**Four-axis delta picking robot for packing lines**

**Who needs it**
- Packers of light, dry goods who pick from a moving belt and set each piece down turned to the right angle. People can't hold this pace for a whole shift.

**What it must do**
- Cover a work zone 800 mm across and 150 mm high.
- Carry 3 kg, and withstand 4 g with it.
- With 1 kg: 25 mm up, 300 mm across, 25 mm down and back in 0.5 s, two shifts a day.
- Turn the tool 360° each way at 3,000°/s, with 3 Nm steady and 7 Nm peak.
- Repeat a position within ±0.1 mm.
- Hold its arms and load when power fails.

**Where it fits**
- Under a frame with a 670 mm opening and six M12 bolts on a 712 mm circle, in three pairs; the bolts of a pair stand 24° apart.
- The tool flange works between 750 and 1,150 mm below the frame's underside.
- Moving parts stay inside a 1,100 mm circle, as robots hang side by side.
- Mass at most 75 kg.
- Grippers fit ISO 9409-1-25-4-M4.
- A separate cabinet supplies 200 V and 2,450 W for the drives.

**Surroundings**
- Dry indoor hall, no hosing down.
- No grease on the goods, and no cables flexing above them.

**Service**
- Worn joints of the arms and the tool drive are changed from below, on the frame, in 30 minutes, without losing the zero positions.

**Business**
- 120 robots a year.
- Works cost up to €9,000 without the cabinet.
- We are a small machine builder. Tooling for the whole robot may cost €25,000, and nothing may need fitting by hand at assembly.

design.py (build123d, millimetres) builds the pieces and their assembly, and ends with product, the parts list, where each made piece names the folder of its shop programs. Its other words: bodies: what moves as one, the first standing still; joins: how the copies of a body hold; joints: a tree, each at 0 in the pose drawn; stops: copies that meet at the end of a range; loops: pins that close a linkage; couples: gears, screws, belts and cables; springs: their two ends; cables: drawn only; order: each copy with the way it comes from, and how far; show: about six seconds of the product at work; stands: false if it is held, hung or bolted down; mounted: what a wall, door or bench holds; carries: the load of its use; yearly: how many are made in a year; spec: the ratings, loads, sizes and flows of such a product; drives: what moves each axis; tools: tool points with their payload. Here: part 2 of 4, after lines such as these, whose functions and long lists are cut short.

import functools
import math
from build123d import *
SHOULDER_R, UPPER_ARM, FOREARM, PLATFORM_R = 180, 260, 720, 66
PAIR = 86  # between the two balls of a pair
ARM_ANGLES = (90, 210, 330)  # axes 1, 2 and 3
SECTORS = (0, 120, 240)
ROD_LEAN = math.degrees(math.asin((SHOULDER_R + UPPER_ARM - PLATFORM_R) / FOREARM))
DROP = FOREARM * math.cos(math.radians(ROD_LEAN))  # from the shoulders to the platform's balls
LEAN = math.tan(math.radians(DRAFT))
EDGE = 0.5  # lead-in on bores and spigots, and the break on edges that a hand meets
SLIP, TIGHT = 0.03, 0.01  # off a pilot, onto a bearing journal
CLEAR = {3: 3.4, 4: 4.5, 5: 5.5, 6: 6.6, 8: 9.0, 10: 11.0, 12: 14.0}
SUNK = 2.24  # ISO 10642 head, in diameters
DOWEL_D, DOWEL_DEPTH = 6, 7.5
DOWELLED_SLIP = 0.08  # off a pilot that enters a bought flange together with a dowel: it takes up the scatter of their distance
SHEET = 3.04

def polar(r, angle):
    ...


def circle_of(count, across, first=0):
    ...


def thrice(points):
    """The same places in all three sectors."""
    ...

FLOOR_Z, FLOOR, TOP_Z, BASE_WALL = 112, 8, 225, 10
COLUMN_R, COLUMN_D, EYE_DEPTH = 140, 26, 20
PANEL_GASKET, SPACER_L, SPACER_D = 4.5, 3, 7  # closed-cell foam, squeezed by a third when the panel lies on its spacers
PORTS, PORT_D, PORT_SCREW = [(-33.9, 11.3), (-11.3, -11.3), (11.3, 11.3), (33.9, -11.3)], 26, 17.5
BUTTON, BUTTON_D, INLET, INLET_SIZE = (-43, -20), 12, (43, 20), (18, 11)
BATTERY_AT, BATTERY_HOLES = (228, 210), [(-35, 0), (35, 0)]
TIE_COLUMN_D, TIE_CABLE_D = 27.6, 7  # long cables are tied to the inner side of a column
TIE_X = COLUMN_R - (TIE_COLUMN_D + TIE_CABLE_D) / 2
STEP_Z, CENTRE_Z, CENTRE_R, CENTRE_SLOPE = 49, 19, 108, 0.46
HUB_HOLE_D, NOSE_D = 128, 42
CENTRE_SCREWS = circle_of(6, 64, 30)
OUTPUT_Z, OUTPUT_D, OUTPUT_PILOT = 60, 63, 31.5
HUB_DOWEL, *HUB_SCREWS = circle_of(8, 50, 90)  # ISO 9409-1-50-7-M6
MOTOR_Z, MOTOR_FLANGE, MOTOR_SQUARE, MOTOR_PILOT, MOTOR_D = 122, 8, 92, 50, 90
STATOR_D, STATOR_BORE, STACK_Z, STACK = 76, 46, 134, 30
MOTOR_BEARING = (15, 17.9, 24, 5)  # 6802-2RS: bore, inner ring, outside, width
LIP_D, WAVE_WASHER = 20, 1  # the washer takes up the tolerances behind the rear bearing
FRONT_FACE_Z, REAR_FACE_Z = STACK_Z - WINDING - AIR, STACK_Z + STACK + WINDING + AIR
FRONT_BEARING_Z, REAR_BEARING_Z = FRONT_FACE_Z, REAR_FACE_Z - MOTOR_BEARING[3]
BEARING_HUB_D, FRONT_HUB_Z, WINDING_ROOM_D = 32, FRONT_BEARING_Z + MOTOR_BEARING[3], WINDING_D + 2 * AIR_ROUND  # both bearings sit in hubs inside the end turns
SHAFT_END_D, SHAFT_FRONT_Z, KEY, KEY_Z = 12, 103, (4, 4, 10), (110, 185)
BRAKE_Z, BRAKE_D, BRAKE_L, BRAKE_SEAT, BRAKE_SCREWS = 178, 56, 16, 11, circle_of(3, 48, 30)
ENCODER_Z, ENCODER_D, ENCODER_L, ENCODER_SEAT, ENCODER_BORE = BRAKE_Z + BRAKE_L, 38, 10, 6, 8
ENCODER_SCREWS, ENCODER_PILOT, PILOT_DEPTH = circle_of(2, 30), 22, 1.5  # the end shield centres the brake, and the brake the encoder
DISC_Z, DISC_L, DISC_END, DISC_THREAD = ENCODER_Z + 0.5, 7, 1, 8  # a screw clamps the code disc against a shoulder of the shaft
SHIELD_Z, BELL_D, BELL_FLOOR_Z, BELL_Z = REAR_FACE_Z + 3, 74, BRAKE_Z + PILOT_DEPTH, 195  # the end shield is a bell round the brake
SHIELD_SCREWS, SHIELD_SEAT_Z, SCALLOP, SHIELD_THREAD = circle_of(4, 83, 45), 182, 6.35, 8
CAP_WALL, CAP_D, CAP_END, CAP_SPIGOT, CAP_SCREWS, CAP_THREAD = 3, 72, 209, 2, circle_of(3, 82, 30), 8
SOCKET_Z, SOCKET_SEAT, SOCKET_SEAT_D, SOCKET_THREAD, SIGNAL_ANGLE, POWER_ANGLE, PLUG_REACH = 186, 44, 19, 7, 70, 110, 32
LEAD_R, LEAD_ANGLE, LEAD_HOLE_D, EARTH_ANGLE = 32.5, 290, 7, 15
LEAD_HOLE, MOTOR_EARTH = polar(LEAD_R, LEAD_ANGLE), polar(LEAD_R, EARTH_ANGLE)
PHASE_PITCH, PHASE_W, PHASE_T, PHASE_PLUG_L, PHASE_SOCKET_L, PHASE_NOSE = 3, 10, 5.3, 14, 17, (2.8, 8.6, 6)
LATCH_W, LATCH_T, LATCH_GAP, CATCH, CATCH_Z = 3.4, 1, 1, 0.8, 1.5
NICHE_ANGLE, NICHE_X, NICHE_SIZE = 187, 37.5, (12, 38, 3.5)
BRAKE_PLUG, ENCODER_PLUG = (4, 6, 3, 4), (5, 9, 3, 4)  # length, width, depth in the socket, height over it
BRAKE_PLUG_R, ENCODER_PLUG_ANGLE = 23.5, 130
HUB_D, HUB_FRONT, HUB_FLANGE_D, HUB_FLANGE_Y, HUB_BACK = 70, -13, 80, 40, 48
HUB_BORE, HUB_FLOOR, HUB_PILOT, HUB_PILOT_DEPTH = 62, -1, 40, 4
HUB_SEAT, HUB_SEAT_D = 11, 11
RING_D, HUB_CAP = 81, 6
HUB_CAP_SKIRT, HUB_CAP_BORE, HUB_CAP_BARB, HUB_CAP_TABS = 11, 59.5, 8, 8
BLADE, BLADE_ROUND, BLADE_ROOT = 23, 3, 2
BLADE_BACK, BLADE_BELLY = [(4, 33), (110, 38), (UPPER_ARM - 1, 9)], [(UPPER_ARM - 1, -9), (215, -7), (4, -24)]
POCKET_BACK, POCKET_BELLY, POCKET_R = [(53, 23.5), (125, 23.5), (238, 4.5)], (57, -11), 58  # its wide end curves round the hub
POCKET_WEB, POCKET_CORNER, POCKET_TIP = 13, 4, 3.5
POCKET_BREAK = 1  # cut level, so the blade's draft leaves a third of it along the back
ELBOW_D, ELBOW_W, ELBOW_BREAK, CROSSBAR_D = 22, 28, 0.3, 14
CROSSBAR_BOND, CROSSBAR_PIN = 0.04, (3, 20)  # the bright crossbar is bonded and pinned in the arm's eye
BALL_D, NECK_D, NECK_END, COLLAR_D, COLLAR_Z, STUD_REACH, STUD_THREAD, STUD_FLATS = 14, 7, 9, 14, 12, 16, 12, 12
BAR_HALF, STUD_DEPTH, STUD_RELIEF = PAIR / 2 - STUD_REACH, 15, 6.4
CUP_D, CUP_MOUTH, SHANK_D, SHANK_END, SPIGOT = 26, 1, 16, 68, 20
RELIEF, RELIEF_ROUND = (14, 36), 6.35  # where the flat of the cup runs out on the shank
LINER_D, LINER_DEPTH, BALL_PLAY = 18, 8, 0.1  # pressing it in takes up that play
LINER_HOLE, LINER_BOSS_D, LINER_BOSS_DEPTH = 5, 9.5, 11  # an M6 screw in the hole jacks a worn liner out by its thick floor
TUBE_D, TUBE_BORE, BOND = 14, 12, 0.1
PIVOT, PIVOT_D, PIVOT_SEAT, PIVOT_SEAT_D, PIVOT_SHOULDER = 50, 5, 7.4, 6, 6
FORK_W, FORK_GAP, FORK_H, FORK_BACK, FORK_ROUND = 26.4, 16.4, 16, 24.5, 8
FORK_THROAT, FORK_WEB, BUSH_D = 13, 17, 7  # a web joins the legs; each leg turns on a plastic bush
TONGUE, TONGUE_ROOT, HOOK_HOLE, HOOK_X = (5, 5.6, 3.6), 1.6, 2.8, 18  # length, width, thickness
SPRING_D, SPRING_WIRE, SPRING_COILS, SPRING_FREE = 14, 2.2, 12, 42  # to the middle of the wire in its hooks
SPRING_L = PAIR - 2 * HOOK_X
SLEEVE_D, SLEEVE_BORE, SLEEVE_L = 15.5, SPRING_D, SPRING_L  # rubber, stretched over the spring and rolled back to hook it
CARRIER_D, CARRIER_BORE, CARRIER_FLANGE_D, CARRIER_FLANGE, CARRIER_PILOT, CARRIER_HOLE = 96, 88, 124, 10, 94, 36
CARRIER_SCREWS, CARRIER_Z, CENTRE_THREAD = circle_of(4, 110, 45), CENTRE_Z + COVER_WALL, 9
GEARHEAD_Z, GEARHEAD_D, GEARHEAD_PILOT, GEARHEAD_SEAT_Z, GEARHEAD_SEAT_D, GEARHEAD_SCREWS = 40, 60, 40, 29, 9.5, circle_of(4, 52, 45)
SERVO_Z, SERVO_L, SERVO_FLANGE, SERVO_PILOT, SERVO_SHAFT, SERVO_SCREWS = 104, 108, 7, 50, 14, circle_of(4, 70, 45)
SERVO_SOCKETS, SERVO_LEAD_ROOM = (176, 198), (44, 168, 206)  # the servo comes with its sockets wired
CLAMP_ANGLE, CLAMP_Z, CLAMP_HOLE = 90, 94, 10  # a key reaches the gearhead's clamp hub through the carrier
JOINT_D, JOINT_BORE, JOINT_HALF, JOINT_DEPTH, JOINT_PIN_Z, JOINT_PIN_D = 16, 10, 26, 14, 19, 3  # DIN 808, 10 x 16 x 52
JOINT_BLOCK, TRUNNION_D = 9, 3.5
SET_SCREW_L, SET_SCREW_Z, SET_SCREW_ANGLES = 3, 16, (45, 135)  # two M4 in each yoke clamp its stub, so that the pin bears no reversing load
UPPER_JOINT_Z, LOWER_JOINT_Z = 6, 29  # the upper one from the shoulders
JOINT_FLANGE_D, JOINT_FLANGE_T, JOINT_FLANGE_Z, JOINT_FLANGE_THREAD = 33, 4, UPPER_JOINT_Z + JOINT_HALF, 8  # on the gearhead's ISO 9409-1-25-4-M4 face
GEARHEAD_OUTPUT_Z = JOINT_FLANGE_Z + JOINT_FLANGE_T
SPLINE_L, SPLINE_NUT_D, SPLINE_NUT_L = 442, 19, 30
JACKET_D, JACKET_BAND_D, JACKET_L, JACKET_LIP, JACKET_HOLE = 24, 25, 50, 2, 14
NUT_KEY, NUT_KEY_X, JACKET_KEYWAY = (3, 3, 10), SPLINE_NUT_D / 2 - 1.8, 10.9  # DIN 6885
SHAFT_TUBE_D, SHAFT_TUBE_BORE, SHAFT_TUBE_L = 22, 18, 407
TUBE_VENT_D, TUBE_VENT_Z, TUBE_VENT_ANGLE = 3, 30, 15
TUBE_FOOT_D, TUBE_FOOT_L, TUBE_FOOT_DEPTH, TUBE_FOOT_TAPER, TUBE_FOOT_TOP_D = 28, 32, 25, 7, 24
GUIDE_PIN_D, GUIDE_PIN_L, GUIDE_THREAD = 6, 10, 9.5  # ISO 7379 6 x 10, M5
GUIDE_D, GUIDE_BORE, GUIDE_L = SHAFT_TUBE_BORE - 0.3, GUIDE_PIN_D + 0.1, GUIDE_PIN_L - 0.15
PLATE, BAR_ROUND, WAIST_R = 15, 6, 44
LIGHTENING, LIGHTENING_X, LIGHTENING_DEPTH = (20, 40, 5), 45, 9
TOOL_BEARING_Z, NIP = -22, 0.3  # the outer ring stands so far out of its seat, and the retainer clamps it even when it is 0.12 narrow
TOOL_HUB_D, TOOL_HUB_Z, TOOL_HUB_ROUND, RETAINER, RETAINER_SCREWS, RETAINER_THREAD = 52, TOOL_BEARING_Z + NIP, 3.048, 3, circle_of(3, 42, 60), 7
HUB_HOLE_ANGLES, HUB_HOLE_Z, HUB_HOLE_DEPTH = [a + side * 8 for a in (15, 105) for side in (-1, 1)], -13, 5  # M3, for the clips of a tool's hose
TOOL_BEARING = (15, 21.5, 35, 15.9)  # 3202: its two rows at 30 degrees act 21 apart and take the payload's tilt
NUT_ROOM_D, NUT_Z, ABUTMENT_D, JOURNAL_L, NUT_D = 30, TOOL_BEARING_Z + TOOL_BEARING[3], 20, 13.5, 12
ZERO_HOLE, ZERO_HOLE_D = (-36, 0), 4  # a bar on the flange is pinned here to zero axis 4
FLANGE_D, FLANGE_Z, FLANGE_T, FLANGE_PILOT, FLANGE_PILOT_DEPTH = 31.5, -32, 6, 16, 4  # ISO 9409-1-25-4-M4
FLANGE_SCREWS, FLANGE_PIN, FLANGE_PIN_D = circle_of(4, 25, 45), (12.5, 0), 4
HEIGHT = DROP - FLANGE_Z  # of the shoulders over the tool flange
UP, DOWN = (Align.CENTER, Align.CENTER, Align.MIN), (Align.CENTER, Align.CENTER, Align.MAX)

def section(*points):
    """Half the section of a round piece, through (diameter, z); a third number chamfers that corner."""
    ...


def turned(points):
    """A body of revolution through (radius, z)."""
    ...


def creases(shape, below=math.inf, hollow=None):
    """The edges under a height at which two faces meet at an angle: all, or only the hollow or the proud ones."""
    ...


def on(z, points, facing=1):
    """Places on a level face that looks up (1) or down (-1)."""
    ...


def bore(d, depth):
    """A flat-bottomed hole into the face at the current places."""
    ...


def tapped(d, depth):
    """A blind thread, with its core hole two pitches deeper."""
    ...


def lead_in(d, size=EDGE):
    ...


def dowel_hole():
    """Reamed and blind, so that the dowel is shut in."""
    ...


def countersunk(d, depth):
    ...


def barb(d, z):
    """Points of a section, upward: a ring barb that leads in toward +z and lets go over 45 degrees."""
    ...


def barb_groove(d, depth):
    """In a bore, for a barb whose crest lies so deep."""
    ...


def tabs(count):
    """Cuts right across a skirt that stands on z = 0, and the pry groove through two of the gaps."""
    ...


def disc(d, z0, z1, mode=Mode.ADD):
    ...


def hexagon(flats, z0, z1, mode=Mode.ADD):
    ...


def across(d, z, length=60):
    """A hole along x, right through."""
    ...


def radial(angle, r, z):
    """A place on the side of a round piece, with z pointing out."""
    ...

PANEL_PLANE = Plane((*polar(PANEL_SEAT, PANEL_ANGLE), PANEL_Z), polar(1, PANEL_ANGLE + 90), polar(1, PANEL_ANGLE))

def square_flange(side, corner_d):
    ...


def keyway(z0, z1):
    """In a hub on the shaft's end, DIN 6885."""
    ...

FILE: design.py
def shield_blank():
    seat, spigot = REAR_FACE_Z + WAVE_WASHER, STATOR_D - 0.05
    with BuildPart() as shield:
        revolve(section((MOTOR_BEARING[2], REAR_BEARING_Z, EDGE), (BEARING_HUB_D, REAR_BEARING_Z, EDGE), (BEARING_HUB_D, REAR_FACE_Z), (spigot, REAR_FACE_Z, 0.3), (spigot, SHIELD_Z),
                        (MOTOR_D, SHIELD_Z, EDGE), (MOTOR_D, BELL_Z, EDGE), (BELL_D, BELL_Z, EDGE), (BELL_D, BELL_FLOOR_Z), (BRAKE_D, BELL_FLOOR_Z, 0.3), (BRAKE_D, BRAKE_Z),
                        (LIP_D, BRAKE_Z), (LIP_D, seat), (MOTOR_BEARING[2], seat)), Axis.Z)
    return shield.part


def niche():
    with BuildSketch() as outline:
        with PolarLocations(NICHE_X - NICHE_SIZE[0] / 2, 1, NICHE_ANGLE):
            RectangleRounded(*NICHE_SIZE)
    return outline.sketch


def make_end_shield():
    with BuildPart() as shield:
        add(shield_blank())
        extrude(Plane.XY.offset(BELL_FLOOR_Z) * niche(), BELL_Z - BELL_FLOOR_Z, mode=Mode.SUBTRACT)
        with BuildSketch(Plane.XY.offset(SHIELD_SEAT_Z)):
            for x, y in SHIELD_SCREWS:
                SlotCenterPoint((1.2 * x, 1.2 * y), (x, y), SCALLOP)
        extrude(amount=BELL_Z - SHIELD_SEAT_Z, mode=Mode.SUBTRACT)
        with on(SHIELD_SEAT_Z, SHIELD_SCREWS):
            bore(CLEAR[3], SHIELD_SEAT_Z - SHIELD_Z)
        for d, places in ((3, BRAKE_SCREWS), (4, [MOTOR_EARTH]), (LEAD_HOLE_D, [LEAD_HOLE])):
            with on(BELL_FLOOR_Z, places):
                bore(d, BELL_FLOOR_Z - REAR_FACE_Z)
        with on(BELL_Z, CAP_SCREWS):
            tapped(3, CAP_THREAD)
        with Locations(*[radial(a, MOTOR_D / 2, SOCKET_Z) for a in (SIGNAL_ANGLE, POWER_ANGLE)]):
            bore(SOCKET_SEAT_D, MOTOR_D / 2 - SOCKET_SEAT)
            bore(12, 9)  # M12 x 1.5
    return shield.part


BRAKE_SOCKET, ENCODER_SOCKET = Pos(BRAKE_PLUG_R, 0, ENCODER_Z), radial(ENCODER_PLUG_ANGLE, ENCODER_D / 2, ENCODER_Z + ENCODER_L / 2)
PHASE_BODY = PHASE_PLUG_L - PHASE_NOSE[2]
# The winding socket's mouth: the plug comes from +z, their latch lies toward -x and their poles along y
WINDING_SOCKET = Rot(0, 0, NICHE_ANGLE) * Location((NICHE_X - PHASE_T / 2, (PHASE_BODY - PHASE_SOCKET_L) / 2, BELL_FLOOR_Z + PHASE_W / 2), (90, 0, 0))


def phase_nose(grow):
    """One corner is cut off as its key."""
    with BuildSketch() as outline:
        Rectangle(PHASE_NOSE[0] + grow, PHASE_NOSE[1] + grow)
        chamfer(outline.vertices().sort_by_distance(PHASE_NOSE[:2])[0], 1)
    return outline.sketch


def latch_side(*points):
    """Through (height over the housing's side, z)."""
    with BuildSketch(Plane.XZ) as side:
        Polygon(*[(-PHASE_T / 2 - height, z) for height, z in points], align=None)
    return side.sketch


def make_winding_socket():
    """On the winding's leads, with the catch for the latch."""
    with BuildPart() as socket:
        Box(PHASE_T, PHASE_W, PHASE_SOCKET_L, align=DOWN)
        extrude(phase_nose(0.1), -PHASE_NOSE[2] - 0.2, mode=Mode.SUBTRACT)
        extrude(latch_side((0, 0), (CATCH, -CATCH_Z), (CATCH, -CATCH_Z - 0.5), (0, -CATCH_Z - 0.5)), LATCH_W / 2, both=True)
    return socket.part


def make_winding_plug():
    """On the power socket's flying leads; its contacts are the shrouded ones."""
    hook, back = -CATCH_Z - 0.55, LATCH_GAP + LATCH_T
    with BuildPart() as plug:
        Box(PHASE_T, PHASE_W, PHASE_BODY, align=UP)
        extrude(phase_nose(0), -PHASE_NOSE[2])
        extrude(latch_side((0, PHASE_BODY), (0, PHASE_BODY - 1.5), (LATCH_GAP, PHASE_BODY - 1.5), (LATCH_GAP, hook), (0.2, hook), (0.2, hook - 0.5), (LATCH_GAP, hook - 2),
                           (back, hook - 2), (back, PHASE_BODY)), LATCH_W / 2, both=True)
    return plug.part


def make_inner_plug(size, grip=0.02):
    """It stands in its socket's mouth at z = 0; one corner is cut off as its key."""
    length, width, depth, height = size
    with BuildPart() as plug:
        with BuildSketch(Plane.XY.offset(-depth)) as outline:
            Rectangle(length + grip, width + grip)
            chamfer(outline.vertices().sort_by_distance((length, width))[0], 1)
        extrude(amount=depth + height)
    return plug.part


def inner_socket(size):
    add(make_inner_plug(size, 0), mode=Mode.SUBTRACT)


def make_brake():
    body, recess = BRAKE_D - SLIP, ENCODER_Z - PILOT_DEPTH
    with BuildPart() as brake:
        revolve(section((20.2, BRAKE_Z), (body, BRAKE_Z, 0.3), (body, ENCODER_Z, 1), (ENCODER_PILOT, ENCODER_Z, 0.3), (ENCODER_PILOT, recess), (20.2, recess),
                        (20.2, BRAKE_Z + 6.15), (40.4, BRAKE_Z + 6.15), (40.4, BRAKE_Z + 2.85), (20.2, BRAKE_Z + 2.85)), Axis.Z)
        with on(ENCODER_Z, BRAKE_SCREWS):
            bore(CLEAR[3], BRAKE_L)
            bore(6, BRAKE_L - BRAKE_SEAT)
        with on(ENCODER_Z, ENCODER_SCREWS):
            bore(3, 8)
        with Locations(BRAKE_SOCKET):
            inner_socket(BRAKE_PLUG)
    return brake.part


def make_brake_disc():
    with BuildPart() as lining:
        disc(19.8, BRAKE_Z + 1, BRAKE_Z + 13)
        disc(40, BRAKE_Z + 3, BRAKE_Z + 6)
        disc(SHAFT_END_D, BRAKE_Z, ENCODER_Z, Mode.SUBTRACT)
        keyway(BRAKE_Z, ENCODER_Z)
    return lining.part


def make_encoder():
    spigot, front = ENCODER_PILOT - SLIP, ENCODER_Z - PILOT_DEPTH + 0.2
    with BuildPart() as encoder:
        revolve(section((13, front), (spigot, front, 0.2), (spigot, ENCODER_Z), (ENCODER_D, ENCODER_Z), (ENCODER_D, ENCODER_Z + ENCODER_L, 1), (13, ENCODER_Z + ENCODER_L),
                        (13, DISC_Z + 5), (22, DISC_Z + 5), (22, DISC_Z + 3), (13, DISC_Z + 3)), Axis.Z)
        with on(ENCODER_Z + ENCODER_L, ENCODER_SCREWS):
            bore(CLEAR[3], ENCODER_L)
            bore(6, ENCODER_L - ENCODER_SEAT)
        with Locations(ENCODER_SOCKET):
            inner_socket(ENCODER_PLUG)
    return encoder.part


def make_encoder_disc():
    with BuildPart() as code:
        disc(12, DISC_Z, DISC_Z + DISC_L)
        disc(21, DISC_Z + 3.5, DISC_Z + 4.5)
        with on(DISC_Z, [(0, 0)], -1):
            bore(ENCODER_BORE, DISC_L - DISC_END)
            bore(CLEAR[3], DISC_L)
    return code.part


def make_motor_cap():
    """Only a lid: it holds nothing, and no lead runs to it."""
    rim, spigot, inside = BELL_Z + CAP_WALL, BELL_D - 0.1, CAP_D - 2 * CAP_WALL
    with BuildPart() as cap:
        revolve(section((inside, BELL_Z - CAP_SPIGOT, EDGE), (spigot, BELL_Z - CAP_SPIGOT, 0.3), (spigot, BELL_Z), (MOTOR_D, BELL_Z, EDGE), (MOTOR_D, rim, EDGE), (CAP_D, rim),
                        (CAP_D, CAP_END, 2), (0, CAP_END), (0, CAP_END - CAP_WALL), (inside, CAP_END - CAP_WALL)), Axis.Z)
        with on(rim, CAP_SCREWS):
            bore(CLEAR[3], CAP_WALL)
    return cap.part


# ================================================================ upper arm
def make_output_ring():
    with BuildPart() as ring:
        revolve(section((20, HUB_BACK - 3), (HUB_PILOT - SLIP, HUB_BACK - 3, EDGE), (HUB_PILOT - SLIP, HUB_BACK), (RING_D, HUB_BACK, EDGE), (RING_D, OUTPUT_Z, EDGE),
                        (OUTPUT_PILOT - DOWELLED_SLIP, OUTPUT_Z), (OUTPUT_PILOT - DOWELLED_SLIP, OUTPUT_Z + 4, EDGE), (20, OUTPUT_Z + 4)), Axis.Z)
        for d, places in ((CLEAR[6], HUB_SCREWS), (DOWEL_D, [HUB_DOWEL])):
            with on(OUTPUT_Z, places):
                bore(d, OUTPUT_Z - HUB_BACK)
    return ring.part


HUB_AXIS = Plane((0, 0, 0), (-1, 0, 0), (0, 1, 0)).location  # a drive's frame, seen from its arm
ELBOW, CROSSBAR_PIN_SEAT = Pos(UPPER_ARM, 0, 0) * HUB_AXIS, Pos(UPPER_ARM, 0, ELBOW_D / 2)


def arm_body(stock):
    """Hub, blade and elbow before their seats are cut; the blade's flanks lean away from the plane of both axes."""
    with BuildPart() as blade:
        with BuildSketch(Plane.XZ):
            with BuildLine():
                ThreePointArc(*BLADE_BACK)
                Polyline(BLADE_BACK[-1], *BLADE_BELLY, BLADE_BACK[0])
            make_face()
        extrude(amount=BLADE, both=True)
        with BuildSketch(Plane.YZ):
            half, high = BLADE / 2, 40
            Polygon((half, 0), (half - 1.5 * LEAN * high, high), (1.5 * LEAN * high - half, high), (-half, 0), (1.5 * LEAN * high - half, -high), (half - 1.5 * LEAN * high, -high), align=None)
        extrude(amount=UPPER_ARM, mode=Mode.INTERSECT)
        fillet([e for e in blade.edges() if e.length > 40 and abs(e.center().Y) > 5 and abs(e.center().Z) > 1], BLADE_ROUND)
    with BuildPart() as body:
        add(HUB_AXIS * turned([(0, HUB_FRONT - stock), (HUB_D / 2, HUB_FRONT - stock), (HUB_D / 2, HUB_FLANGE_Y - 1),
                               (HUB_FLANGE_D / 2, HUB_FLANGE_Y), (HUB_FLANGE_D / 2, HUB_BACK + stock), (0, HUB_BACK + stock)]))
        fillet(creases(body.part, hollow=True), BLADE_ROUND)
        add(blade.part)
        with Locations(ELBOW):
            Cylinder(ELBOW_D / 2, ELBOW_W + 2 * stock)
        fillet([e for e in creases(body.part, hollow=True) if not HUB_D < e.center().X < UPPER_ARM - ELBOW_D], BLADE_ROOT)
    return body.part


def arm_pocket():
    with BuildSketch() as pocket:
        with BuildLine():
            ThreePointArc(*POCKET_BACK)
            Line(POCKET_BACK[-1], POCKET_BELLY)
            ThreePointArc(POCKET_BELLY, (POCKET_R, 0), POCKET_BACK[0])
        make_face()
        fillet(pocket.vertices().sort_by(Axis.X)[-1], POCKET_TIP)
        fillet(pocket.vertices().sort_by(Axis.X)[:2], POCKET_CORNER)
    return pocket.sketch


def pocket_room():
    """What a pocket takes from the blade's -y side, with the break round its rim."""
    with BuildPart() as room:
        extrude(Plane.XZ.offset(POCKET_WEB / 2) * arm_pocket(), BLADE / 2, dir=(0, -1, 0))
        loft([Plane.XZ.offset(BLADE / 2 - POCKET_BREAK) * arm_pocket(), Plane.XZ.offset(BLADE / 2 + EDGE) * offset(arm_pocket(), POCKET_BREAK + EDGE, mode=Mode.PRIVATE)], ruled=True)
    return room.part


def make_upper_arm():
    with BuildPart() as arm:
        add(arm_body(0))
        for ends, size in (((HUB_FRONT, HUB_BACK), EDGE), ((-ELBOW_W / 2, ELBOW_W / 2), ELBOW_BREAK)):
            chamfer([e for y in ends for e in arm.edges().filter_by(GeomType.CIRCLE).filter_by_position(Axis.Y, y - 0.01, y + 0.01) if e.is_closed], size)
        add([pocket_room(), pocket_room().mirror(Plane.XZ)], mode=Mode.SUBTRACT)
        for side in (-1, 1):
            with Locations(ELBOW), on(side * ELBOW_W / 2, [(0, 0)], side):
                bore(CROSSBAR_D, ELBOW_W / 2)
                lead_in(CROSSBAR_D)
        with Locations(CROSSBAR_PIN_SEAT):
            bore(CROSSBAR_PIN[0], ELBOW_D)
        with Locations(HUB_AXIS):
            with on(HUB_FRONT, [(0, 0)], -1):
                bore(HUB_BORE, HUB_FLOOR - HUB_FRONT)
                lead_in(HUB_BORE)
                barb_groove(HUB_BORE, HUB_CAP_BARB)
            with on(HUB_BACK, [(0, 0)]):
                bore(HUB_PILOT, HUB_PILOT_DEPTH)
                lead_in(HUB_PILOT)
            with on(HUB_FLOOR, HUB_SCREWS, -1):
                bore(HUB_SEAT_D, HUB_SEAT - HUB_FLOOR)
                bore(CLEAR[6], HUB_BACK - HUB_FLOOR)
            with on(HUB_BACK, [HUB_DOWEL]):
                dowel_hole()
    return arm.part


def make_crossbar():
    d = CROSSBAR_D - CROSSBAR_BOND
    with BuildPart() as bar:
        revolve(section((0, -BAR_HALF), (d, -BAR_HALF, 0.3), (d, BAR_HALF, 0.3), (0, BAR_HALF)), Axis.Z)
        for side in (-1, 1):
            with on(side * BAR_HALF, [(0, 0)], side):
                tapped(8, STUD_DEPTH)
        across(CROSSBAR_PIN[0], 0)
    return bar.part


def hub_cap_blank():
    grip = HUB_BORE + 0.08
    with BuildPart() as cap:
        revolve(section((0, -HUB_CAP), (HUB_D - 9, -HUB_CAP), (HUB_D - 8, 0.8 - HUB_CAP), (HUB_D - 1, 0.8 - HUB_CAP), (HUB_D - 1, 0, EDGE), (grip, 0),
                        *barb(grip, HUB_CAP_BARB), (grip, HUB_CAP_SKIRT, EDGE), (HUB_CAP_BORE, HUB_CAP_SKIRT), (HUB_CAP_BORE, -2), (0, -2)), Axis.Z)
        fillet(cap.edges().filter_by(GeomType.CIRCLE).group_by(SortBy.RADIUS)[-1].sort_by(Axis.Z)[0], 2)
    return cap.part


def make_hub_cap():
    with BuildPart() as cap:
        add(hub_cap_blank())
        tabs(HUB_CAP_TABS)
    return cap.part


# ================================================================ forearms
def stud_blank(stock):
    ball = BALL_D / 2 + stock
    root = math.sqrt(ball**2 - NECK_D**2 / 4)
    tip = STUD_REACH + STUD_THREAD
    with BuildPart() as stud:
        with BuildSketch(Plane.XZ) as half:
            with BuildLine():
                RadiusArc((0, -ball), (NECK_D / 2, root), -ball)
                Polyline((NECK_D / 2, root), (NECK_D / 2, NECK_END), (COLLAR_D / 2, COLLAR_Z), (COLLAR_D / 2, STUD_REACH), (STUD_RELIEF / 2, STUD_REACH),
                         (STUD_RELIEF / 2, STUD_REACH + 2), (4, STUD_REACH + 2), (4, tip - 0.9), (3.1, tip), (0, tip), (0, -ball))
            make_face()
            fillet([v for v in half.vertices() if abs(v.X - NECK_D / 2) < 0.01], 1.5)
            fillet([v for v in half.vertices() if abs(v.X - STUD_RELIEF / 2) < 0.01], 0.5)
        revolve(axis=Axis.Z)
    return stud.part


def make_ball_stud():
    with BuildPart() as stud:
        add(stud_blank(0))
        with Locations((0, 0, NECK_END)):
            with GridLocations(STUD_FLATS + 4, 1, 2, 1):
                Box(4, COLLAR_D, STUD_REACH - NECK_END, align=UP, mode=Mode.SUBTRACT)
    return stud.part


def socket_blank():
    root, spigot, tip = math.sqrt(CUP_D**2 - SHANK_D**2) / 2, (TUBE_BORE - BOND) / 2, SHANK_END + SPIGOT
    with BuildPart() as socket:
        with BuildSketch(Plane.XZ) as half:
            with BuildLine():
                RadiusArc((0, -CUP_D / 2), (SHANK_D / 2, root), -CUP_D / 2)
                Polyline((SHANK_D / 2, root), (SHANK_D / 2, SHANK_END - EDGE), (SHANK_D / 2 - EDGE, SHANK_END), (spigot, SHANK_END), (spigot, tip - EDGE), (spigot - EDGE, tip),
                         (2, tip), (0, tip - 2 * math.sqrt(3)), (0, -CUP_D / 2))
            make_face()
            fillet(half.vertices().sort_by_distance((SHANK_D / 2, root, 0))[0], 4)
        revolve(axis=Axis.Z)
    return socket.part


def make_socket():
    with BuildPart() as socket:
        add(socket_blank())
        with BuildSketch(Plane.XZ) as relief:
            Polygon((CUP_MOUTH, -CUP_D), (CUP_MOUTH, RELIEF[0]), (SHANK_D / 2 + 1, RELIEF[1]), (CUP_D, RELIEF[1]), (CUP_D, -CUP_D), align=None)
            fillet(relief.vertices().sort_by_distance((CUP_MOUTH, RELIEF[0], 0))[0], RELIEF_ROUND)
        extrude(amount=CUP_D, both=True, mode=Mode.SUBTRACT)
        with Locations(radial(0, CUP_MOUTH, 0)):
            bore(LINER_D, CUP_MOUTH + LINER_DEPTH)
            lead_in(LINER_D, 0.3)
            bore(LINER_BOSS_D, CUP_MOUTH + LINER_BOSS_DEPTH)
        with Locations(*[radial(a, SHANK_D / 2, PIVOT) for a in (90, -90)]):
            bore(PIVOT_SEAT_D, SHANK_D / 2 - PIVOT_SEAT)
            bore(4, SHANK_D / 2)
    return socket.part


CUP_R = (BALL_D + BALL_PLAY) / 2
CUP_FLOOR = -math.sqrt(CUP_R**2 - LINER_HOLE**2 / 4)


def make_liner():
    r, boss, hole, back = (LINER_D + 0.09) / 2, (LINER_BOSS_D - 0.2) / 2, LINER_HOLE / 2, 0.2 - LINER_BOSS_DEPTH
    with BuildPart() as liner:
        with BuildSketch(Plane.XZ) as half:
            with BuildLine():
                Polyline((hole, CUP_FLOOR), (hole, back), (boss, back), (boss, -LINER_DEPTH), (r, -LINER_DEPTH), (r, CUP_MOUTH), (CUP_R, CUP_MOUTH), (CUP_R, 0))
                RadiusArc((CUP_R, 0), (hole, CUP_FLOOR), CUP_R)
            make_face()
            for corner, size in (((boss, back), EDGE), ((r, -LINER_DEPTH), 0.8), ((CUP_R, CUP_MOUTH), 0.3)):
                chamfer(half.vertices().sort_by_distance(corner)[0], size)
        revolve(axis=Axis.Z)
    return liner.part


def tube(d, inside, length):
    with BuildPart() as pipe:
        disc(d, 0, length)
        disc(inside, 0, length, Mode.SUBTRACT)
    return pipe.part


def make_forearm_tube():
    return tube(TUBE_D, TUBE_BORE, FOREARM - 2 * SHANK_END)


def fork_plan():
    with BuildSketch() as plan:
        with Locations((-FORK_H / 2, 0)):
            Rectangle(FORK_BACK + FORK_H / 2, FORK_W, align=(Align.MIN, Align.CENTER))
        fillet(plan.vertices().group_by(Axis.X)[-1], FORK_ROUND)
        with Locations((FORK_THROAT, 0)):
            SlotOverall(60, FORK_GAP, align=(Align.MAX, Align.CENTER), mode=Mode.SUBTRACT)
        with Locations((FORK_WEB, 0)):
            Rectangle(FORK_BACK, FORK_GAP, align=(Align.MIN, Align.CENTER), mode=Mode.SUBTRACT)
            Rectangle(TONGUE[0], TONGUE[1], align=(Align.MIN, Align.CENTER))
        fillet([v for v in plan.vertices() if abs(v.X - FORK_WEB) < 0.01], TONGUE_ROOT)
    return plan.sketch


def make_spring_fork():
    with BuildPart() as fork:
        extrude(fork_plan(), FORK_H / 2, both=True)
        with BuildSketch(Plane.XZ):
            Circle(FORK_H / 2)
            Rectangle(FORK_BACK, FORK_H, align=(Align.MIN, Align.CENTER))
            Circle(BUSH_D / 2, mode=Mode.SUBTRACT)
        extrude(amount=FORK_W, both=True, mode=Mode.INTERSECT)
        with Locations(*[(0, 0, side * (TONGUE[2] + FORK_H) / 2) for side in (-1, 1)]):
            Box(2 * FORK_BACK, FORK_GAP, FORK_H, mode=Mode.SUBTRACT)
        with on(TONGUE[2] / 2, [(HOOK_X, 0)]):
            bore(HOOK_HOLE, TONGUE[2])
    return fork.part


def make_pivot_bush():
    """A loose roller between the shoulder screw and the fork, captive under the screw's head."""
    return tube(BUSH_D - 0.06, PIVOT_D + 0.02, (FORK_W - FORK_GAP) / 2)


def make_spring():
    # Coils and hooks are drawn as one tube
    return tube(SPRING_D, SPRING_D - 2 * SPRING_WIRE, SPRING_L)


def make_spring_sleeve():
    return tube(SLEEVE_D, SLEEVE_BORE, SLEEVE_L)


def make_shoulder_screw():
    with BuildPart() as screw:
        revolve(section((0, -6), (4, -6, 0.4), (4, 0), (PIVOT_D - 0.05, 0), (PIVOT_D - 0.05, PIVOT_SHOULDER), (9, PIVOT_SHOULDER), (9, PIVOT_SHOULDER + 2, 0.6), (0, PIVOT_SHOULDER + 2)), Axis.Z)
        hexagon(2.5, PIVOT_SHOULDER - 0.5, PIVOT_SHOULDER + 2, Mode.SUBTRACT)
    return screw.part


# ================================================================ rotation drive and telescopic shaft
def make_rotation_carrier():
    flange, nose, pilot = FLOOR_Z - CARRIER_FLANGE, NOSE_D - 0.6, CARRIER_PILOT - 0.05
    with BuildPart() as carrier:
        revolve(section((CARRIER_HOLE, CENTRE_Z), (nose, CENTRE_Z, 1), (nose, CARRIER_Z), (CARRIER_D, CARRIER_Z, 1), (CARRIER_D, flange), (CARRIER_FLANGE_D, flange, EDGE),
                        (CARRIER_FLANGE_D, FLOOR_Z, EDGE), (pilot, FLOOR_Z), (pilot, FLOOR_Z + 3, EDGE), (CARRIER_BORE, FLOOR_Z + 3, EDGE), (CARRIER_BORE, GEARHEAD_Z),
                        (GEARHEAD_PILOT, GEARHEAD_Z, EDGE), (GEARHEAD_PILOT, GEARHEAD_Z - 4), (CARRIER_HOLE, GEARHEAD_Z - 4)), Axis.Z)
        with on(FLOOR_Z, CARRIER_SCREWS):
            bore(6, CARRIER_FLANGE)
        with on(CARRIER_Z, GEARHEAD_SCREWS, -1):
            bore(CLEAR[5], GEARHEAD_Z - CARRIER_Z)
            bore(GEARHEAD_SEAT_D, GEARHEAD_SEAT_Z - CARRIER_Z)
        with on(CARRIER_Z, CENTRE_SCREWS, -1):
            tapped(4, CENTRE_THREAD)
        with Locations(radial(CLAMP_ANGLE, CARRIER_D / 2, CLAMP_Z)):
            bore(CLAMP_HOLE, CARRIER_D - CARRIER_BORE)
    return carrier.part


def make_gearhead_case():
    with BuildPart() as case:
        disc(GEARHEAD_PILOT - SLIP, GEARHEAD_Z - 3, GEARHEAD_Z)
        disc(GEARHEAD_D, GEARHEAD_Z, SERVO_Z - 16)
        extrude(Pos(0, 0, SERVO_Z) * square_flange(GEARHEAD_D, 80), -16)
        for d, z0, z1 in ((FLANGE_D + 0.1, GEARHEAD_Z - 3, 50), (36.1, 49.9, 72.1), (30.2, 72, 84.1), (24.1, 84, SERVO_Z), (SERVO_PILOT, SERVO_Z - 4, SERVO_Z)):
            disc(d, z0, z1, Mode.SUBTRACT)
        with on(GEARHEAD_Z, GEARHEAD_SCREWS, -1):
            bore(5, 11)
        with on(SERVO_Z, SERVO_SCREWS):
            bore(4, 11)
        with Locations(radial(CLAMP_ANGLE, GEARHEAD_D / 2, CLAMP_Z)):
            bore(8, 20)
    return case.part

def make_gearhead_output():
    face, recess = GEARHEAD_OUTPUT_Z, GEARHEAD_OUTPUT_Z + FLANGE_PILOT_DEPTH
    with BuildPart() as output:
        revolve(section((0, recess), (FLANGE_PILOT, recess), (FLANGE_PILOT, face, EDGE), (FLANGE_D, face, 0.3), (FLANGE_D, 50), (36, 50), (36, 72), (0, 72)), Axis.Z)
        with on(face, FLANGE_SCREWS, -1):
            bore(4, JOINT_FLANGE_THREAD)
        with on(face, [FLANGE_PIN], -1):
            bore(FLANGE_PIN_D, 5)
    return output.part


def make_joint_flange():
    stub, tip, pilot, top = JOINT_BORE - 0.02, JOINT_FLANGE_Z - JOINT_DEPTH + 0.5, FLANGE_PILOT - DOWELLED_SLIP, GEARHEAD_OUTPUT_Z + FLANGE_PILOT_DEPTH - 1
    with BuildPart() as flange:
        revolve(section((0, tip), (stub, tip, EDGE), (stub, JOINT_FLANGE_Z), (JOINT_FLANGE_D, JOINT_FLANGE_Z, 0.3), (JOINT_FLANGE_D, GEARHEAD_OUTPUT_Z, 0.3),
                        (pilot, GEARHEAD_OUTPUT_Z), (pilot, top, EDGE), (0, top)), Axis.Z)
        for d, places in ((CLEAR[4], FLANGE_SCREWS), (FLANGE_PIN_D, [FLANGE_PIN])):
            with on(GEARHEAD_OUTPUT_Z, places):
                bore(d, JOINT_FLANGE_T)
        across(JOINT_PIN_D, UPPER_JOINT_Z + JOINT_PIN_Z)
    return flange.part


def make_gearhead_input():
    with BuildPart() as sun:
        disc(30, 72.2, 84)
        disc(24, 84, SERVO_Z - 5)
        disc(SERVO_SHAFT, SERVO_Z - 26, SERVO_Z, Mode.SUBTRACT)
    return sun.part


def make_servo_case():
    with BuildPart() as case:
        extrude(Pos(0, 0, SERVO_Z) * square_flange(GEARHEAD_D, 80), SERVO_L)
        disc(SERVO_PILOT - SLIP, SERVO_Z - 3, SERVO_Z)
        with on(SERVO_Z + SERVO_L, SERVO_SCREWS):
            bore(CLEAR[4], SERVO_L)
            bore(13, SERVO_L - SERVO_FLANGE)
        disc(SERVO_SHAFT + 0.1, SERVO_Z - 3, SERVO_Z + 70, Mode.SUBTRACT)
        disc(28.6, SERVO_Z + 11.9, SERVO_Z + 50.1, Mode.SUBTRACT)
        disc(*SERVO_LEAD_ROOM, Mode.SUBTRACT)
        with Locations(*[radial(0, GEARHEAD_D / 2, z) for z in SERVO_SOCKETS]):
            bore(12, 9)
    return case.part


def make_servo_rotor():
    with BuildPart() as rotor:
        disc(SERVO_SHAFT, SERVO_Z - 25, SERVO_Z + 69)
        disc(28, SERVO_Z + 12, SERVO_Z + 50)
    return rotor.part


SET_SCREW_SEATS = [radial(a, JOINT_D / 2, SET_SCREW_Z) for a in SET_SCREW_ANGLES]


def make_joint_yoke():
    """Its hub lies along +z, its ears on the x axis."""
    with BuildPart() as yoke:
        with BuildSketch(Plane.YZ):
            Circle(3.4)
            Polygon((-3.4, 0), (3.4, 0), (3.4, 7), (8, 11.5), (8, JOINT_HALF), (-8, JOINT_HALF), (-8, 11.5), (-3.4, 7), align=None)
        extrude(amount=JOINT_D / 2, both=True)
        disc(JOINT_D, -JOINT_D, JOINT_HALF, Mode.INTERSECT)
        Box(JOINT_BLOCK + 0.1, JOINT_D, 21, mode=Mode.SUBTRACT)
        disc(JOINT_BORE, JOINT_HALF - JOINT_DEPTH, JOINT_HALF, Mode.SUBTRACT)
        across(TRUNNION_D + 0.04, 0)
        across(JOINT_PIN_D, JOINT_PIN_Z)
        with Locations(*SET_SCREW_SEATS):
            bore(4, JOINT_D / 2)
    return yoke.part


def make_joint_cross():
    with BuildPart() as cross:
        Box(JOINT_BLOCK, JOINT_BLOCK, 7)
        for rotation in ((90, 0, 0), (0, 90, 0)):
            Cylinder(TRUNNION_D / 2, JOINT_D - 0.4, rotation=rotation)
    return cross.part


def make_spline_shaft():
    """It hangs down from z = 0, with a ball track on each side."""
    with BuildPart() as shaft:
        revolve(section((0, 0), (JOINT_BORE - 0.02, 0, EDGE), (JOINT_BORE - 0.02, -SPLINE_L, 0.3), (0, -SPLINE_L)), Axis.Z)
        with on(-JOINT_DEPTH, circle_of(2, JOINT_BORE + 0.6)):
            bore(2.4, SPLINE_L)
        across(JOINT_PIN_D, JOINT_HALF - JOINT_DEPTH - JOINT_PIN_Z)
        with on(-SPLINE_L, [(0, 0)], -1):
            bore(5, GUIDE_THREAD + 2)
    return shaft.part


def make_spline_nut():
    with BuildPart() as nut:
        disc(SPLINE_NUT_D - 0.02, -SPLINE_NUT_L, 0)
        disc(JOINT_BORE + 0.04, -SPLINE_NUT_L, 0, Mode.SUBTRACT)
        with on(0, circle_of(2, JOINT_BORE + 0.6)):
            Cylinder(1.17, SPLINE_NUT_L, align=DOWN)
        with BuildSketch(Plane.YZ.offset(NUT_KEY_X)):
            with Locations((0, -SPLINE_NUT_L / 2)):
                SlotOverall(NUT_KEY[2], NUT_KEY[0], rotation=90)
        extrude(amount=NUT_KEY[1], mode=Mode.SUBTRACT)
    return nut.part


GREASE_HOLE = (-50, 2, 17)  # angle, diameter, depth under the jacket's top


def make_nut_jacket():
    socket = -JACKET_LIP - SPLINE_NUT_L
    with BuildPart() as jacket:
        revolve(section((JACKET_HOLE, 0), (JACKET_D, 0, EDGE), (JACKET_D, 8 - JACKET_L), (JACKET_BAND_D, 7 - JACKET_L), (JACKET_BAND_D, -JACKET_L, EDGE),
                        (SHAFT_TUBE_D + BOND, -JACKET_L, 0.3), (SHAFT_TUBE_D + BOND, socket), (SPLINE_NUT_D, socket, EDGE), (SPLINE_NUT_D, -JACKET_LIP), (JACKET_HOLE, -JACKET_LIP)), Axis.Z)
        Box(JACKET_KEYWAY, NUT_KEY[0], JACKET_L, align=(Align.MIN, Align.CENTER, Align.MAX), mode=Mode.SUBTRACT)
        with Locations(radial(GREASE_HOLE[0], JACKET_D / 2, -GREASE_HOLE[2])):
            bore(GREASE_HOLE[1], 4)
    return jacket.part


def make_guide_disc():
    """It turns freely on a shoulder screw, which seats on the spline's end."""
    with BuildPart() as guide:
        revolve(section((GUIDE_BORE, 0), (GUIDE_D, 0, EDGE), (GUIDE_D, -GUIDE_L, 1), (GUIDE_BORE, -GUIDE_L)), Axis.Z)
    return guide.part


def make_guide_screw():
    top = GUIDE_PIN_L + 4.5
    with BuildPart() as screw:
        revolve(section((0, -GUIDE_THREAD), (5, -GUIDE_THREAD, 0.5), (5, 0), (GUIDE_PIN_D - 0.03, 0), (GUIDE_PIN_D - 0.03, GUIDE_PIN_L), (10, GUIDE_PIN_L), (10, top, 0.4), (0, top)), Axis.Z)
        hexagon(3, top - 2.4, top, Mode.SUBTRACT)
    return screw.part


def make_buffer(size):
    """A hollow spring that hugs the spline."""
    return tube(size[0], JOINT_BORE - 0.2, size[1])


def make_shaft_tube():
    with BuildPart() as pipe:
        add(tube(SHAFT_TUBE_D, SHAFT_TUBE_BORE, SHAFT_TUBE_L))
        with Locations(radial(TUBE_VENT_ANGLE, SHAFT_TUBE_D / 2, TUBE_VENT_Z)):
            bore(TUBE_VENT_D, SHAFT_TUBE_D / 2)
    return pipe.part


def make_tube_foot():
    stub, floor = JOINT_BORE - 0.02, TUBE_FOOT_L - TUBE_FOOT_DEPTH
    with BuildPart() as foot:
        revolve(section((0, 0.5 - JOINT_DEPTH), (stub, 0.5 - JOINT_DEPTH, EDGE), (stub, 0), (TUBE_FOOT_D, 0, EDGE), (TUBE_FOOT_D, TUBE_FOOT_L - TUBE_FOOT_TAPER),
                        (TUBE_FOOT_TOP_D, TUBE_FOOT_L), (SHAFT_TUBE_D + BOND, TUBE_FOOT_L, 0.3), (SHAFT_TUBE_D + BOND, floor), (0, floor)), Axis.Z)
        across(JOINT_PIN_D, JOINT_PIN_Z - JOINT_HALF)
    return foot.part


# ================================================================ platform
def platform_plan():
    """Three bars for the ball studs, and a waist between each two."""
    inner, outer = PLATFORM_R - PLATE / 2, PLATFORM_R + PLATE / 2
    ends = thrice([(inner, -BAR_HALF), (outer, -BAR_HALF), (outer, BAR_HALF), (inner, BAR_HALF)])
    with BuildSketch() as plan:
        with BuildLine():
            for k, a in enumerate(SECTORS):
                Polyline(*ends[4 * k:4 * k + 4])
                ThreePointArc(ends[4 * k + 3], polar(WAIST_R, a + 60), ends[(4 * k + 4) % 12])
        make_face()
    return plan.sketch


STUD_SEATS = [Rot(0, 0, a) * Location((PLATFORM_R, side * BAR_HALF, 0), (-side * 90, 0, 0)) for a in SECTORS for side in (1, -1)]
HUB_HOLES = [radial(a, TOOL_HUB_D / 2, HUB_HOLE_Z) for a in HUB_HOLE_ANGLES]


def make_platform():
    with BuildPart() as platform:
        extrude(platform_plan(), PLATE / 2, both=True)
        fillet([e for e in platform.edges() if abs(e.length - 2 * BAR_HALF) < 0.01], BAR_ROUND)
        disc(TOOL_HUB_D, TOOL_HUB_Z, 0)
        fillet(platform.edges().filter_by(lambda e: e.is_closed).sort_by(Axis.Z)[-1], TOOL_HUB_ROUND)
        with BuildSketch(Plane.XY.offset(-PLATE / 2)):
            with PolarLocations(LIGHTENING_X, 3):
                RectangleRounded(*LIGHTENING)
        extrude(amount=LIGHTENING_DEPTH, mode=Mode.SUBTRACT)
        with on(TOOL_HUB_Z, [(0, 0)], -1):
            bore(TOOL_BEARING[2], TOOL_BEARING[3] - NIP)
            lead_in(TOOL_BEARING[2])
            bore(NUT_ROOM_D, PLATE - TOOL_HUB_Z)
        with on(PLATE / 2, [ZERO_HOLE]):
            bore(ZERO_HOLE_D, PLATE)
        with Locations(*HUB_HOLES):
            tapped(3, HUB_HOLE_DEPTH)
        with on(TOOL_HUB_Z, RETAINER_SCREWS, -1):
            tapped(3, RETAINER_THREAD)
        with Locations(*STUD_SEATS):
            tapped(8, STUD_DEPTH)
            lead_in(8)
    return platform.part


def make_bearing_retainer():
    with BuildPart() as retainer:
        revolve(section((NUT_ROOM_D, 0), (TOOL_HUB_D, 0), (TOOL_HUB_D, -RETAINER, EDGE), (NUT_ROOM_D, -RETAINER)), Axis.Z)
        with on(-RETAINER, RETAINER_SCREWS, -1):
            countersunk(3, RETAINER)
    return retainer.part


THREAD_Z = (NUT_Z - 0.8, LOWER_JOINT_Z - JOINT_HALF)  # M12 x 1 on the spindle; it runs out inside the bearing


def make_tool_spindle():
    back, journal, stub, top = FLANGE_Z + FLANGE_T, TOOL_BEARING[0] + TIGHT, JOINT_BORE - 0.02, THREAD_Z[1] + JOINT_DEPTH - 0.5
    with BuildPart() as spindle:
        revolve(section((0, FLANGE_Z + FLANGE_PILOT_DEPTH), (FLANGE_PILOT, FLANGE_Z + FLANGE_PILOT_DEPTH), (FLANGE_PILOT, FLANGE_Z, EDGE), (FLANGE_D, FLANGE_Z, EDGE), (FLANGE_D, back),
                        (ABUTMENT_D, back), (ABUTMENT_D, TOOL_BEARING_Z), (journal, TOOL_BEARING_Z), (journal, TOOL_BEARING_Z + JOURNAL_L, EDGE), (NUT_D, TOOL_BEARING_Z + JOURNAL_L),
                        (NUT_D, THREAD_Z[1], 0.7), (stub, THREAD_Z[1]), (stub, top, EDGE), (0, top)), Axis.Z)
        for d, places in ((4, FLANGE_SCREWS), (FLANGE_PIN_D, [FLANGE_PIN])):
            with on(FLANGE_Z, places, -1):
                bore(d, FLANGE_T)
        across(JOINT_PIN_D, LOWER_JOINT_Z - JOINT_PIN_Z)
    return spindle.part


# ================================================================ standard parts
@functools.cache
def make_screw(name):
    """ISO4762, ISO7380 or ISO10642, by its name."""
    kind, size = name.split(" M")
    d, length = map(int, size.split("x"))
    shank = [(0, -length), (d, -length, 0.1 * d)]
    if kind == "ISO4762":
        wide = {3: 5.5, 4: 7, 5: 8.5, 6: 10, 8: 13}[d]
        head, top, key = [(d, 0), (wide, 0), (wide, d, 0.08 * d)], d, {3: 2.5, 4: 3, 5: 4, 6: 5, 8: 6}[d]
    elif kind == "ISO7380":
        wide, top, key = {3: (5.7, 1.65, 2), 4: (7.6, 2.2, 2.5), 5: (9.5, 2.75, 3), 6: (10.5, 3.3, 4)}[d]
        head = [(d, 0), (wide, 0), (wide, 0.15 * top), (0.9 * wide, 0.45 * top), (0.72 * wide, 0.8 * top), (0.5 * wide, top)]
    else:
        head, top, key = [(d, (1 - SUNK) * d / 2), (SUNK * d, 0)], 0, {3: 2, 4: 2.5}[d]
    with BuildPart() as screw:
        revolve(section(*shank, *head, (0, top)), Axis.Z)
        hexagon(key, top - 0.45 * d, top, Mode.SUBTRACT)
    return screw.part


def make_set_screw():
    with BuildPart() as screw:
        revolve(section((0, -SET_SCREW_L), (4, -SET_SCREW_L, 0.45), (4, 0), (0, 0)), Axis.Z)
        hexagon(2, -1.2, 0, Mode.SUBTRACT)
    return screw.part


def make_dowel(d, length):
    with BuildPart() as pin:
        revolve(section((0, 0), (d, 0, d / 10), (d, length, d / 10), (0, length)), Axis.Z)
    return pin.part


def ball_track(size, play):
    """Points of a section, upward. The balls and their cage are drawn as one rib that runs in the outer ring's groove"""
    _, land, d, width = size
    low, high, crest = 0.3 * width - play / 2, 0.7 * width + play / 2, (land + d) / 2 + play
    return [(land + play, 0), (land + play, low), (crest, low), (crest, high), (land + play, high), (land + play, width)]


def make_inner_ring(size):
    d, _, _, width = size
    with BuildPart() as ring:
        revolve(section((d, 0, 0.3), *ball_track(size, 0), (d, width, 0.3)), Axis.Z)
    return ring.part


def make_outer_ring(size):
    _, _, d, width = size
    with BuildPart() as ring:
        revolve(section((d, 0, 0.3), (d, width, 0.3), *ball_track(size, 0.1)[::-1]), Axis.Z)
    return ring.part


def make_locknut():
    with BuildPart() as nut:
        revolve(section((NUT_D, 0), (21, 0, 1.5), (21, 5.2), (18, 5.2), (18, 7.6, 1), (NUT_D, 7.6)), Axis.Z)
        with PolarLocations(10.5, 4):
            Box(3, 3, 7.6, align=UP, mode=Mode.SUBTRACT)
    return nut.part


def make_spring_pin(d, length):
    # Drawn as fitted, with its slit closed
    with BuildPart() as pin:
        revolve(section((0.6 * d, 0), (d + 0.04, 0, 0.3), (d + 0.04, length, 0.3), (0.6 * d, length)), Axis.Z)
    return pin.part


def make_wave_washer():
    # Its waves are drawn as one ring, a little higher than its gap
    return tube(23.5, 19, WAVE_WASHER + 0.2)


def make_panel_spacer():
    return tube(SPACER_D, 4.2, SPACER_L)


def make_lifting_eye():
    with BuildPart() as eye:
        disc(10, -17, 0)
        Cone(12.5, 8, 10, align=UP)
        with Locations(Location((0, 0, 22.5), (90, 0, 0))):
            Torus(17.5, 5)
    return eye.part


def make_lead_bush():
    with BuildPart() as bush:
        length = BELL_FLOOR_Z - REAR_FACE_Z
        revolve(section((4.6, -length), (LEAD_HOLE_D + 0.3, -length, EDGE), (LEAD_HOLE_D + 0.3, 0), (8.4, 0), (8.4, 1), (4.6, 1)), Axis.Z)
    return bush.part


POWER_KEY, SIGNAL_KEY = 0, 135  # S-coded and A-coded: neither plug fits the other's socket


def make_motor_socket(key):
    with BuildPart() as socket:
        disc(12, -SOCKET_THREAD, 13)
        hexagon(15, 0, 4)
        disc(8.2, 5, 13, Mode.SUBTRACT)
        with Locations(Rot(0, 0, key) * Pos(4, 0, 5)):
            Box(1.6, 1.4, 8, align=UP)
    return socket.part


def make_motor_plug(key):
    with BuildPart() as plug:
        revolve(section((12, 5), (15, 5, EDGE), (15, 16), (13, 16), (13, 26), (9.5, PLUG_REACH), (0, PLUG_REACH), (0, 6), (8, 6), (8, 13), (12, 13)), Axis.Z)
        with Locations(Rot(0, 0, key) * Pos(4, 0, 6)):
            Box(1.8, 1.6, 7, align=UP, mode=Mode.SUBTRACT)
    return plug.part


RECEPTACLE_L, BUTTON_L, INLET_L = 20, 18, 14  # behind the panel


# Poles, angle of the key and rating of each receptacle: no plug from the cabinet fits another's place.
RECEPTACLES = {"First power receptacle": (9, 0, "250 V 13 A"), "Second power receptacle": (9, 80, "250 V 13 A"),
               "Encoder receptacle": (12, 180, "50 V 3 A"), "Brake receptacle": (4, 280, "50 V 7 A")}


def make_receptacle(name):
    """Its flange lies behind the panel, on z = 0."""
    poles, key, _ = RECEPTACLES[name]
    with BuildPart() as receptacle:
        disc(PORT_D - 0.3, -RECEPTACLE_L, SHEET + 0.5)
        with BuildSketch():
            SlotOverall(2 * PORT_SCREW + 6, 7)
        extrude(amount=-5)
        disc(PORT_D - 4, -6, SHEET + 1, Mode.SUBTRACT)
        with Locations(Rot(0, 0, key) * Pos(0, PORT_D / 2 - 2, -6)):
            Box(2.5, 2.5, 8, align=UP)
        with on(-6, [(0, 0), *circle_of(poles - 1, 13)]):
            Cylinder(0.8, 6, align=UP)
        with on(0, circle_of(2, 2 * PORT_SCREW)):
            bore(3, 5)
    return receptacle.part


def make_release_button():
    """Its face lies sunk in a collar, so that nothing presses it by chance."""
    with BuildPart() as button:
        revolve(section((0, -BUTTON_L), (BUTTON_D, -BUTTON_L), (BUTTON_D, SHEET), (BUTTON_D + 2, SHEET), (BUTTON_D + 2, SHEET + 2.5, EDGE), (11, SHEET + 2.5), (11, SHEET + 1), (0, SHEET + 1)), Axis.Z)
    return button.part


def make_button_nut():
    with BuildPart() as nut:
        hexagon(14, -2, 0)
        disc(BUTTON_D, -2, 0, Mode.SUBTRACT)
    return nut.part


def make_service_inlet():
    width, height = INLET_SIZE
    with BuildPart() as inlet:
        for grow, z0, z1, mode in ((0, -INLET_L, SHEET, Mode.ADD), (2, SHEET, SHEET + 1, Mode.ADD), (-3, -5, SHEET + 1, Mode.SUBTRACT)):
            with BuildSketch(Plane.XY.offset(z0)):
                SlotOverall(width + grow, height + grow)
            extrude(amount=z1 - z0, mode=mode)
        with on(-5, circle_of(2, 6)):
            Cylinder(0.8, 6, align=UP)
        with BuildSketch(Plane.YZ):
            for side in (-1, 1):  # a barb on each long wall
                Polygon(*[(side * (height / 2 + y), z) for y, z in ((-0.5, 0), (0.5, 0), (-0.5, -6))][::side], align=None)
        extrude(amount=2.5, both=True)
    return inlet.part


CELL_D, CELL_L, CELL_Z = 14.3, 50.3, 9.15


def make_battery_holder():
    with BuildPart() as holder:
        Box(80, 12, 2, align=UP)
        Box(CELL_L + 6, CELL_D + 3, CELL_Z + 3.5, align=UP)
        with Locations(Location((0, 0, CELL_Z), (0, 90, 0))):
            Cylinder(CELL_D / 2, CELL_L, mode=Mode.SUBTRACT)
        with on(2, BATTERY_HOLES):
            bore(CLEAR[3], 2)
    return holder.part


def make_battery():
    with BuildPart() as cell:
        revolve(section((0, 0), (CELL_D, 0, 0.4), (CELL_D, CELL_L - 1.2, 0.4), (5.1, CELL_L - 1.2), (5.1, CELL_L), (0, CELL_L)), Axis.Z)
    return cell.part


LOCK_WASHER, LUG = 0.6, 1


def make_earth_lug():
    with BuildPart() as lug:
        disc(10, 0, LUG)
        Box(12, 4, LUG, align=(Align.MIN, Align.CENTER, Align.MIN))
        with Locations(Location((13, 0, 2.5), (0, 90, 0))):
            Cylinder(2.5, 8)
        disc(5.3, 0, LUG, Mode.SUBTRACT)
    return lug.part


FLAT_BARREL, RAISED_BARREL = Location((12, 0, 1.8), (0, 90, 0)), Pos(7.5, 0, 10)  # where the lead leaves an M4 lug


def make_small_lug(barrel, length):
    with BuildPart() as lug:
        disc(8, 0, LUG)
        Box(7.5, 3, LUG, align=(Align.MIN, Align.CENTER, Align.MIN))
        with Locations(barrel):
            Cylinder(1.8, length, align=DOWN)
        disc(4.3, 0, LUG, Mode.SUBTRACT)
    return lug.part


def make_lock_washer(d):
    # Drawn without its teeth
    return tube(2 * d, d + 0.3, LOCK_WASHER)


def make_earth_stud(d, length):
    with BuildPart() as stud:
        revolve(section((0, 0), (d, 0), (d, length, 0.12 * d), (0, length)), Axis.Z)
    return stud.part


def make_earth_nut(d):
    flats, height = {4: (7, 3.2), 5: (8, 4.7)}[d]
    with BuildPart() as nut:
        hexagon(flats, 0, height)
        revolve(section((d, 0), (1.16 * flats, 0, 0.12 * d), (1.16 * flats, height, 0.12 * d), (d, height)), Axis.Z, mode=Mode.INTERSECT)
    return nut.part


def make_cable_tie():
    """Round a column on its axis, and a cable on its -x side."""
    with BuildSketch() as inside:
        with BuildLine():
            CenterArc((0, 0), TIE_COLUMN_D / 2, 0, 360)
            CenterArc((TIE_X - COLUMN_R, 0), TIE_CABLE_D / 2, 0, 360)
        make_hull()
    with BuildPart() as tie:
        with BuildSketch():
            offset(inside.sketch, 1)
            with Locations((TIE_COLUMN_D / 2, 0)):
                Rectangle(5, 6, align=(Align.MIN, Align.CENTER))
            add(inside.sketch, mode=Mode.SUBTRACT)
        extrude(amount=1.8, both=True)
    return tie.part


# ================================================================ places
def along(frame, z):
    return frame * Pos(0, 0, z)


def seats(frames, z, points, facing=1):
    """Where screws bear: on a face at z that looks up or down, in each of the frames."""
    return [f * Location((*p, z), (0 if facing > 0 else 180, 0, 0)) for f in frames for p in points]


def spot(frame, *p):
    return tuple((frame * Pos(*p)).position)


def way(frame, *v):
    return tuple((frame * Pos(*v)).position - frame.position)


FLIP, QUARTER = Rot(180, 0, 0), Rot(0, 0, 90)
BASE = Pos(0, 0, HEIGHT) * Rot(0, 0, ARM_ANGLES[1])
TOOL = along(BASE, -DROP)
ARMS = [Pos(0, 0, HEIGHT) * Rot(0, 0, a) * Pos(SHOULDER_R, 0, 0) for a in ARM_ANGLES]
DRIVES = [arm * HUB_AXIS for arm in ARMS]
RODS = [arm * Pos(PLATFORM_R - SHOULDER_R, side * PAIR / 2, -DROP) * Rot(0, ROD_LEAN, 0) * Rot(0, 0, -90 * side) for arm in ARMS for side in (1, -1)]
ENDS = [end for rod in RODS for end in (rod, along(rod, FOREARM) * FLIP)]  # at each ball: z along the rod, x toward its mate
LINKS = [ENDS[4 * k + e] * radial(0, HOOK_X, PIVOT) for k in range(3) for e in (0, 1)]
LID = along(BASE, TOP_Z)
FASCIA = along(BASE * PANEL_PLANE.location, SPACER_L)
THIRDS = [BASE * Rot(0, 0, a) for a in SECTORS]
SERVO = BASE * QUARTER
SOCKETS = [*(drive * radial(a, SOCKET_SEAT, SOCKET_Z) for drive in DRIVES for a in (SIGNAL_ANGLE, POWER_ANGLE)), *(SERVO * radial(0, GEARHEAD_D / 2, z) for z in SERVO_SOCKETS[::-1])]
SIGNAL_SOCKETS, POWER_SOCKETS = SOCKETS[::2], SOCKETS[1::2]
UPPER_JOINT, LOWER_JOINT = along(BASE, UPPER_JOINT_Z), along(TOOL, LOWER_JOINT_Z)
YOKES = [UPPER_JOINT, UPPER_JOINT * FLIP * QUARTER, LOWER_JOINT * QUARTER, LOWER_JOINT * FLIP]  # the two inner ones in one plane
SPLINE = along(UPPER_JOINT * QUARTER, JOINT_DEPTH - JOINT_HALF)
TUBE_FOOT = along(LOWER_JOINT * QUARTER, JOINT_HALF)
SHAFT_TUBE = along(TUBE_FOOT, TUBE_FOOT_L - TUBE_FOOT_DEPTH)
SPLINE_NUT = along(SHAFT_TUBE, SHAFT_TUBE_L + SPLINE_NUT_L) * QUARTER * QUARTER
JACKET, GUIDE = along(SPLINE_NUT, JACKET_LIP), along(SPLINE, -SPLINE_L)
MOTOR_BEARINGS = [along(drive, z) for drive in DRIVES for z in (FRONT_BEARING_Z, REAR_BEARING_Z)]
SET_SCREWS = [yoke * along(seat, (JOINT_BORE - 0.02 - JOINT_D) / 2 + SET_SCREW_L) for yoke in YOKES for seat in SET_SCREW_SEATS]
PIVOTS = [end * radial(a, PIVOT_SEAT, PIVOT) for end in ENDS for a in (90, -90)]
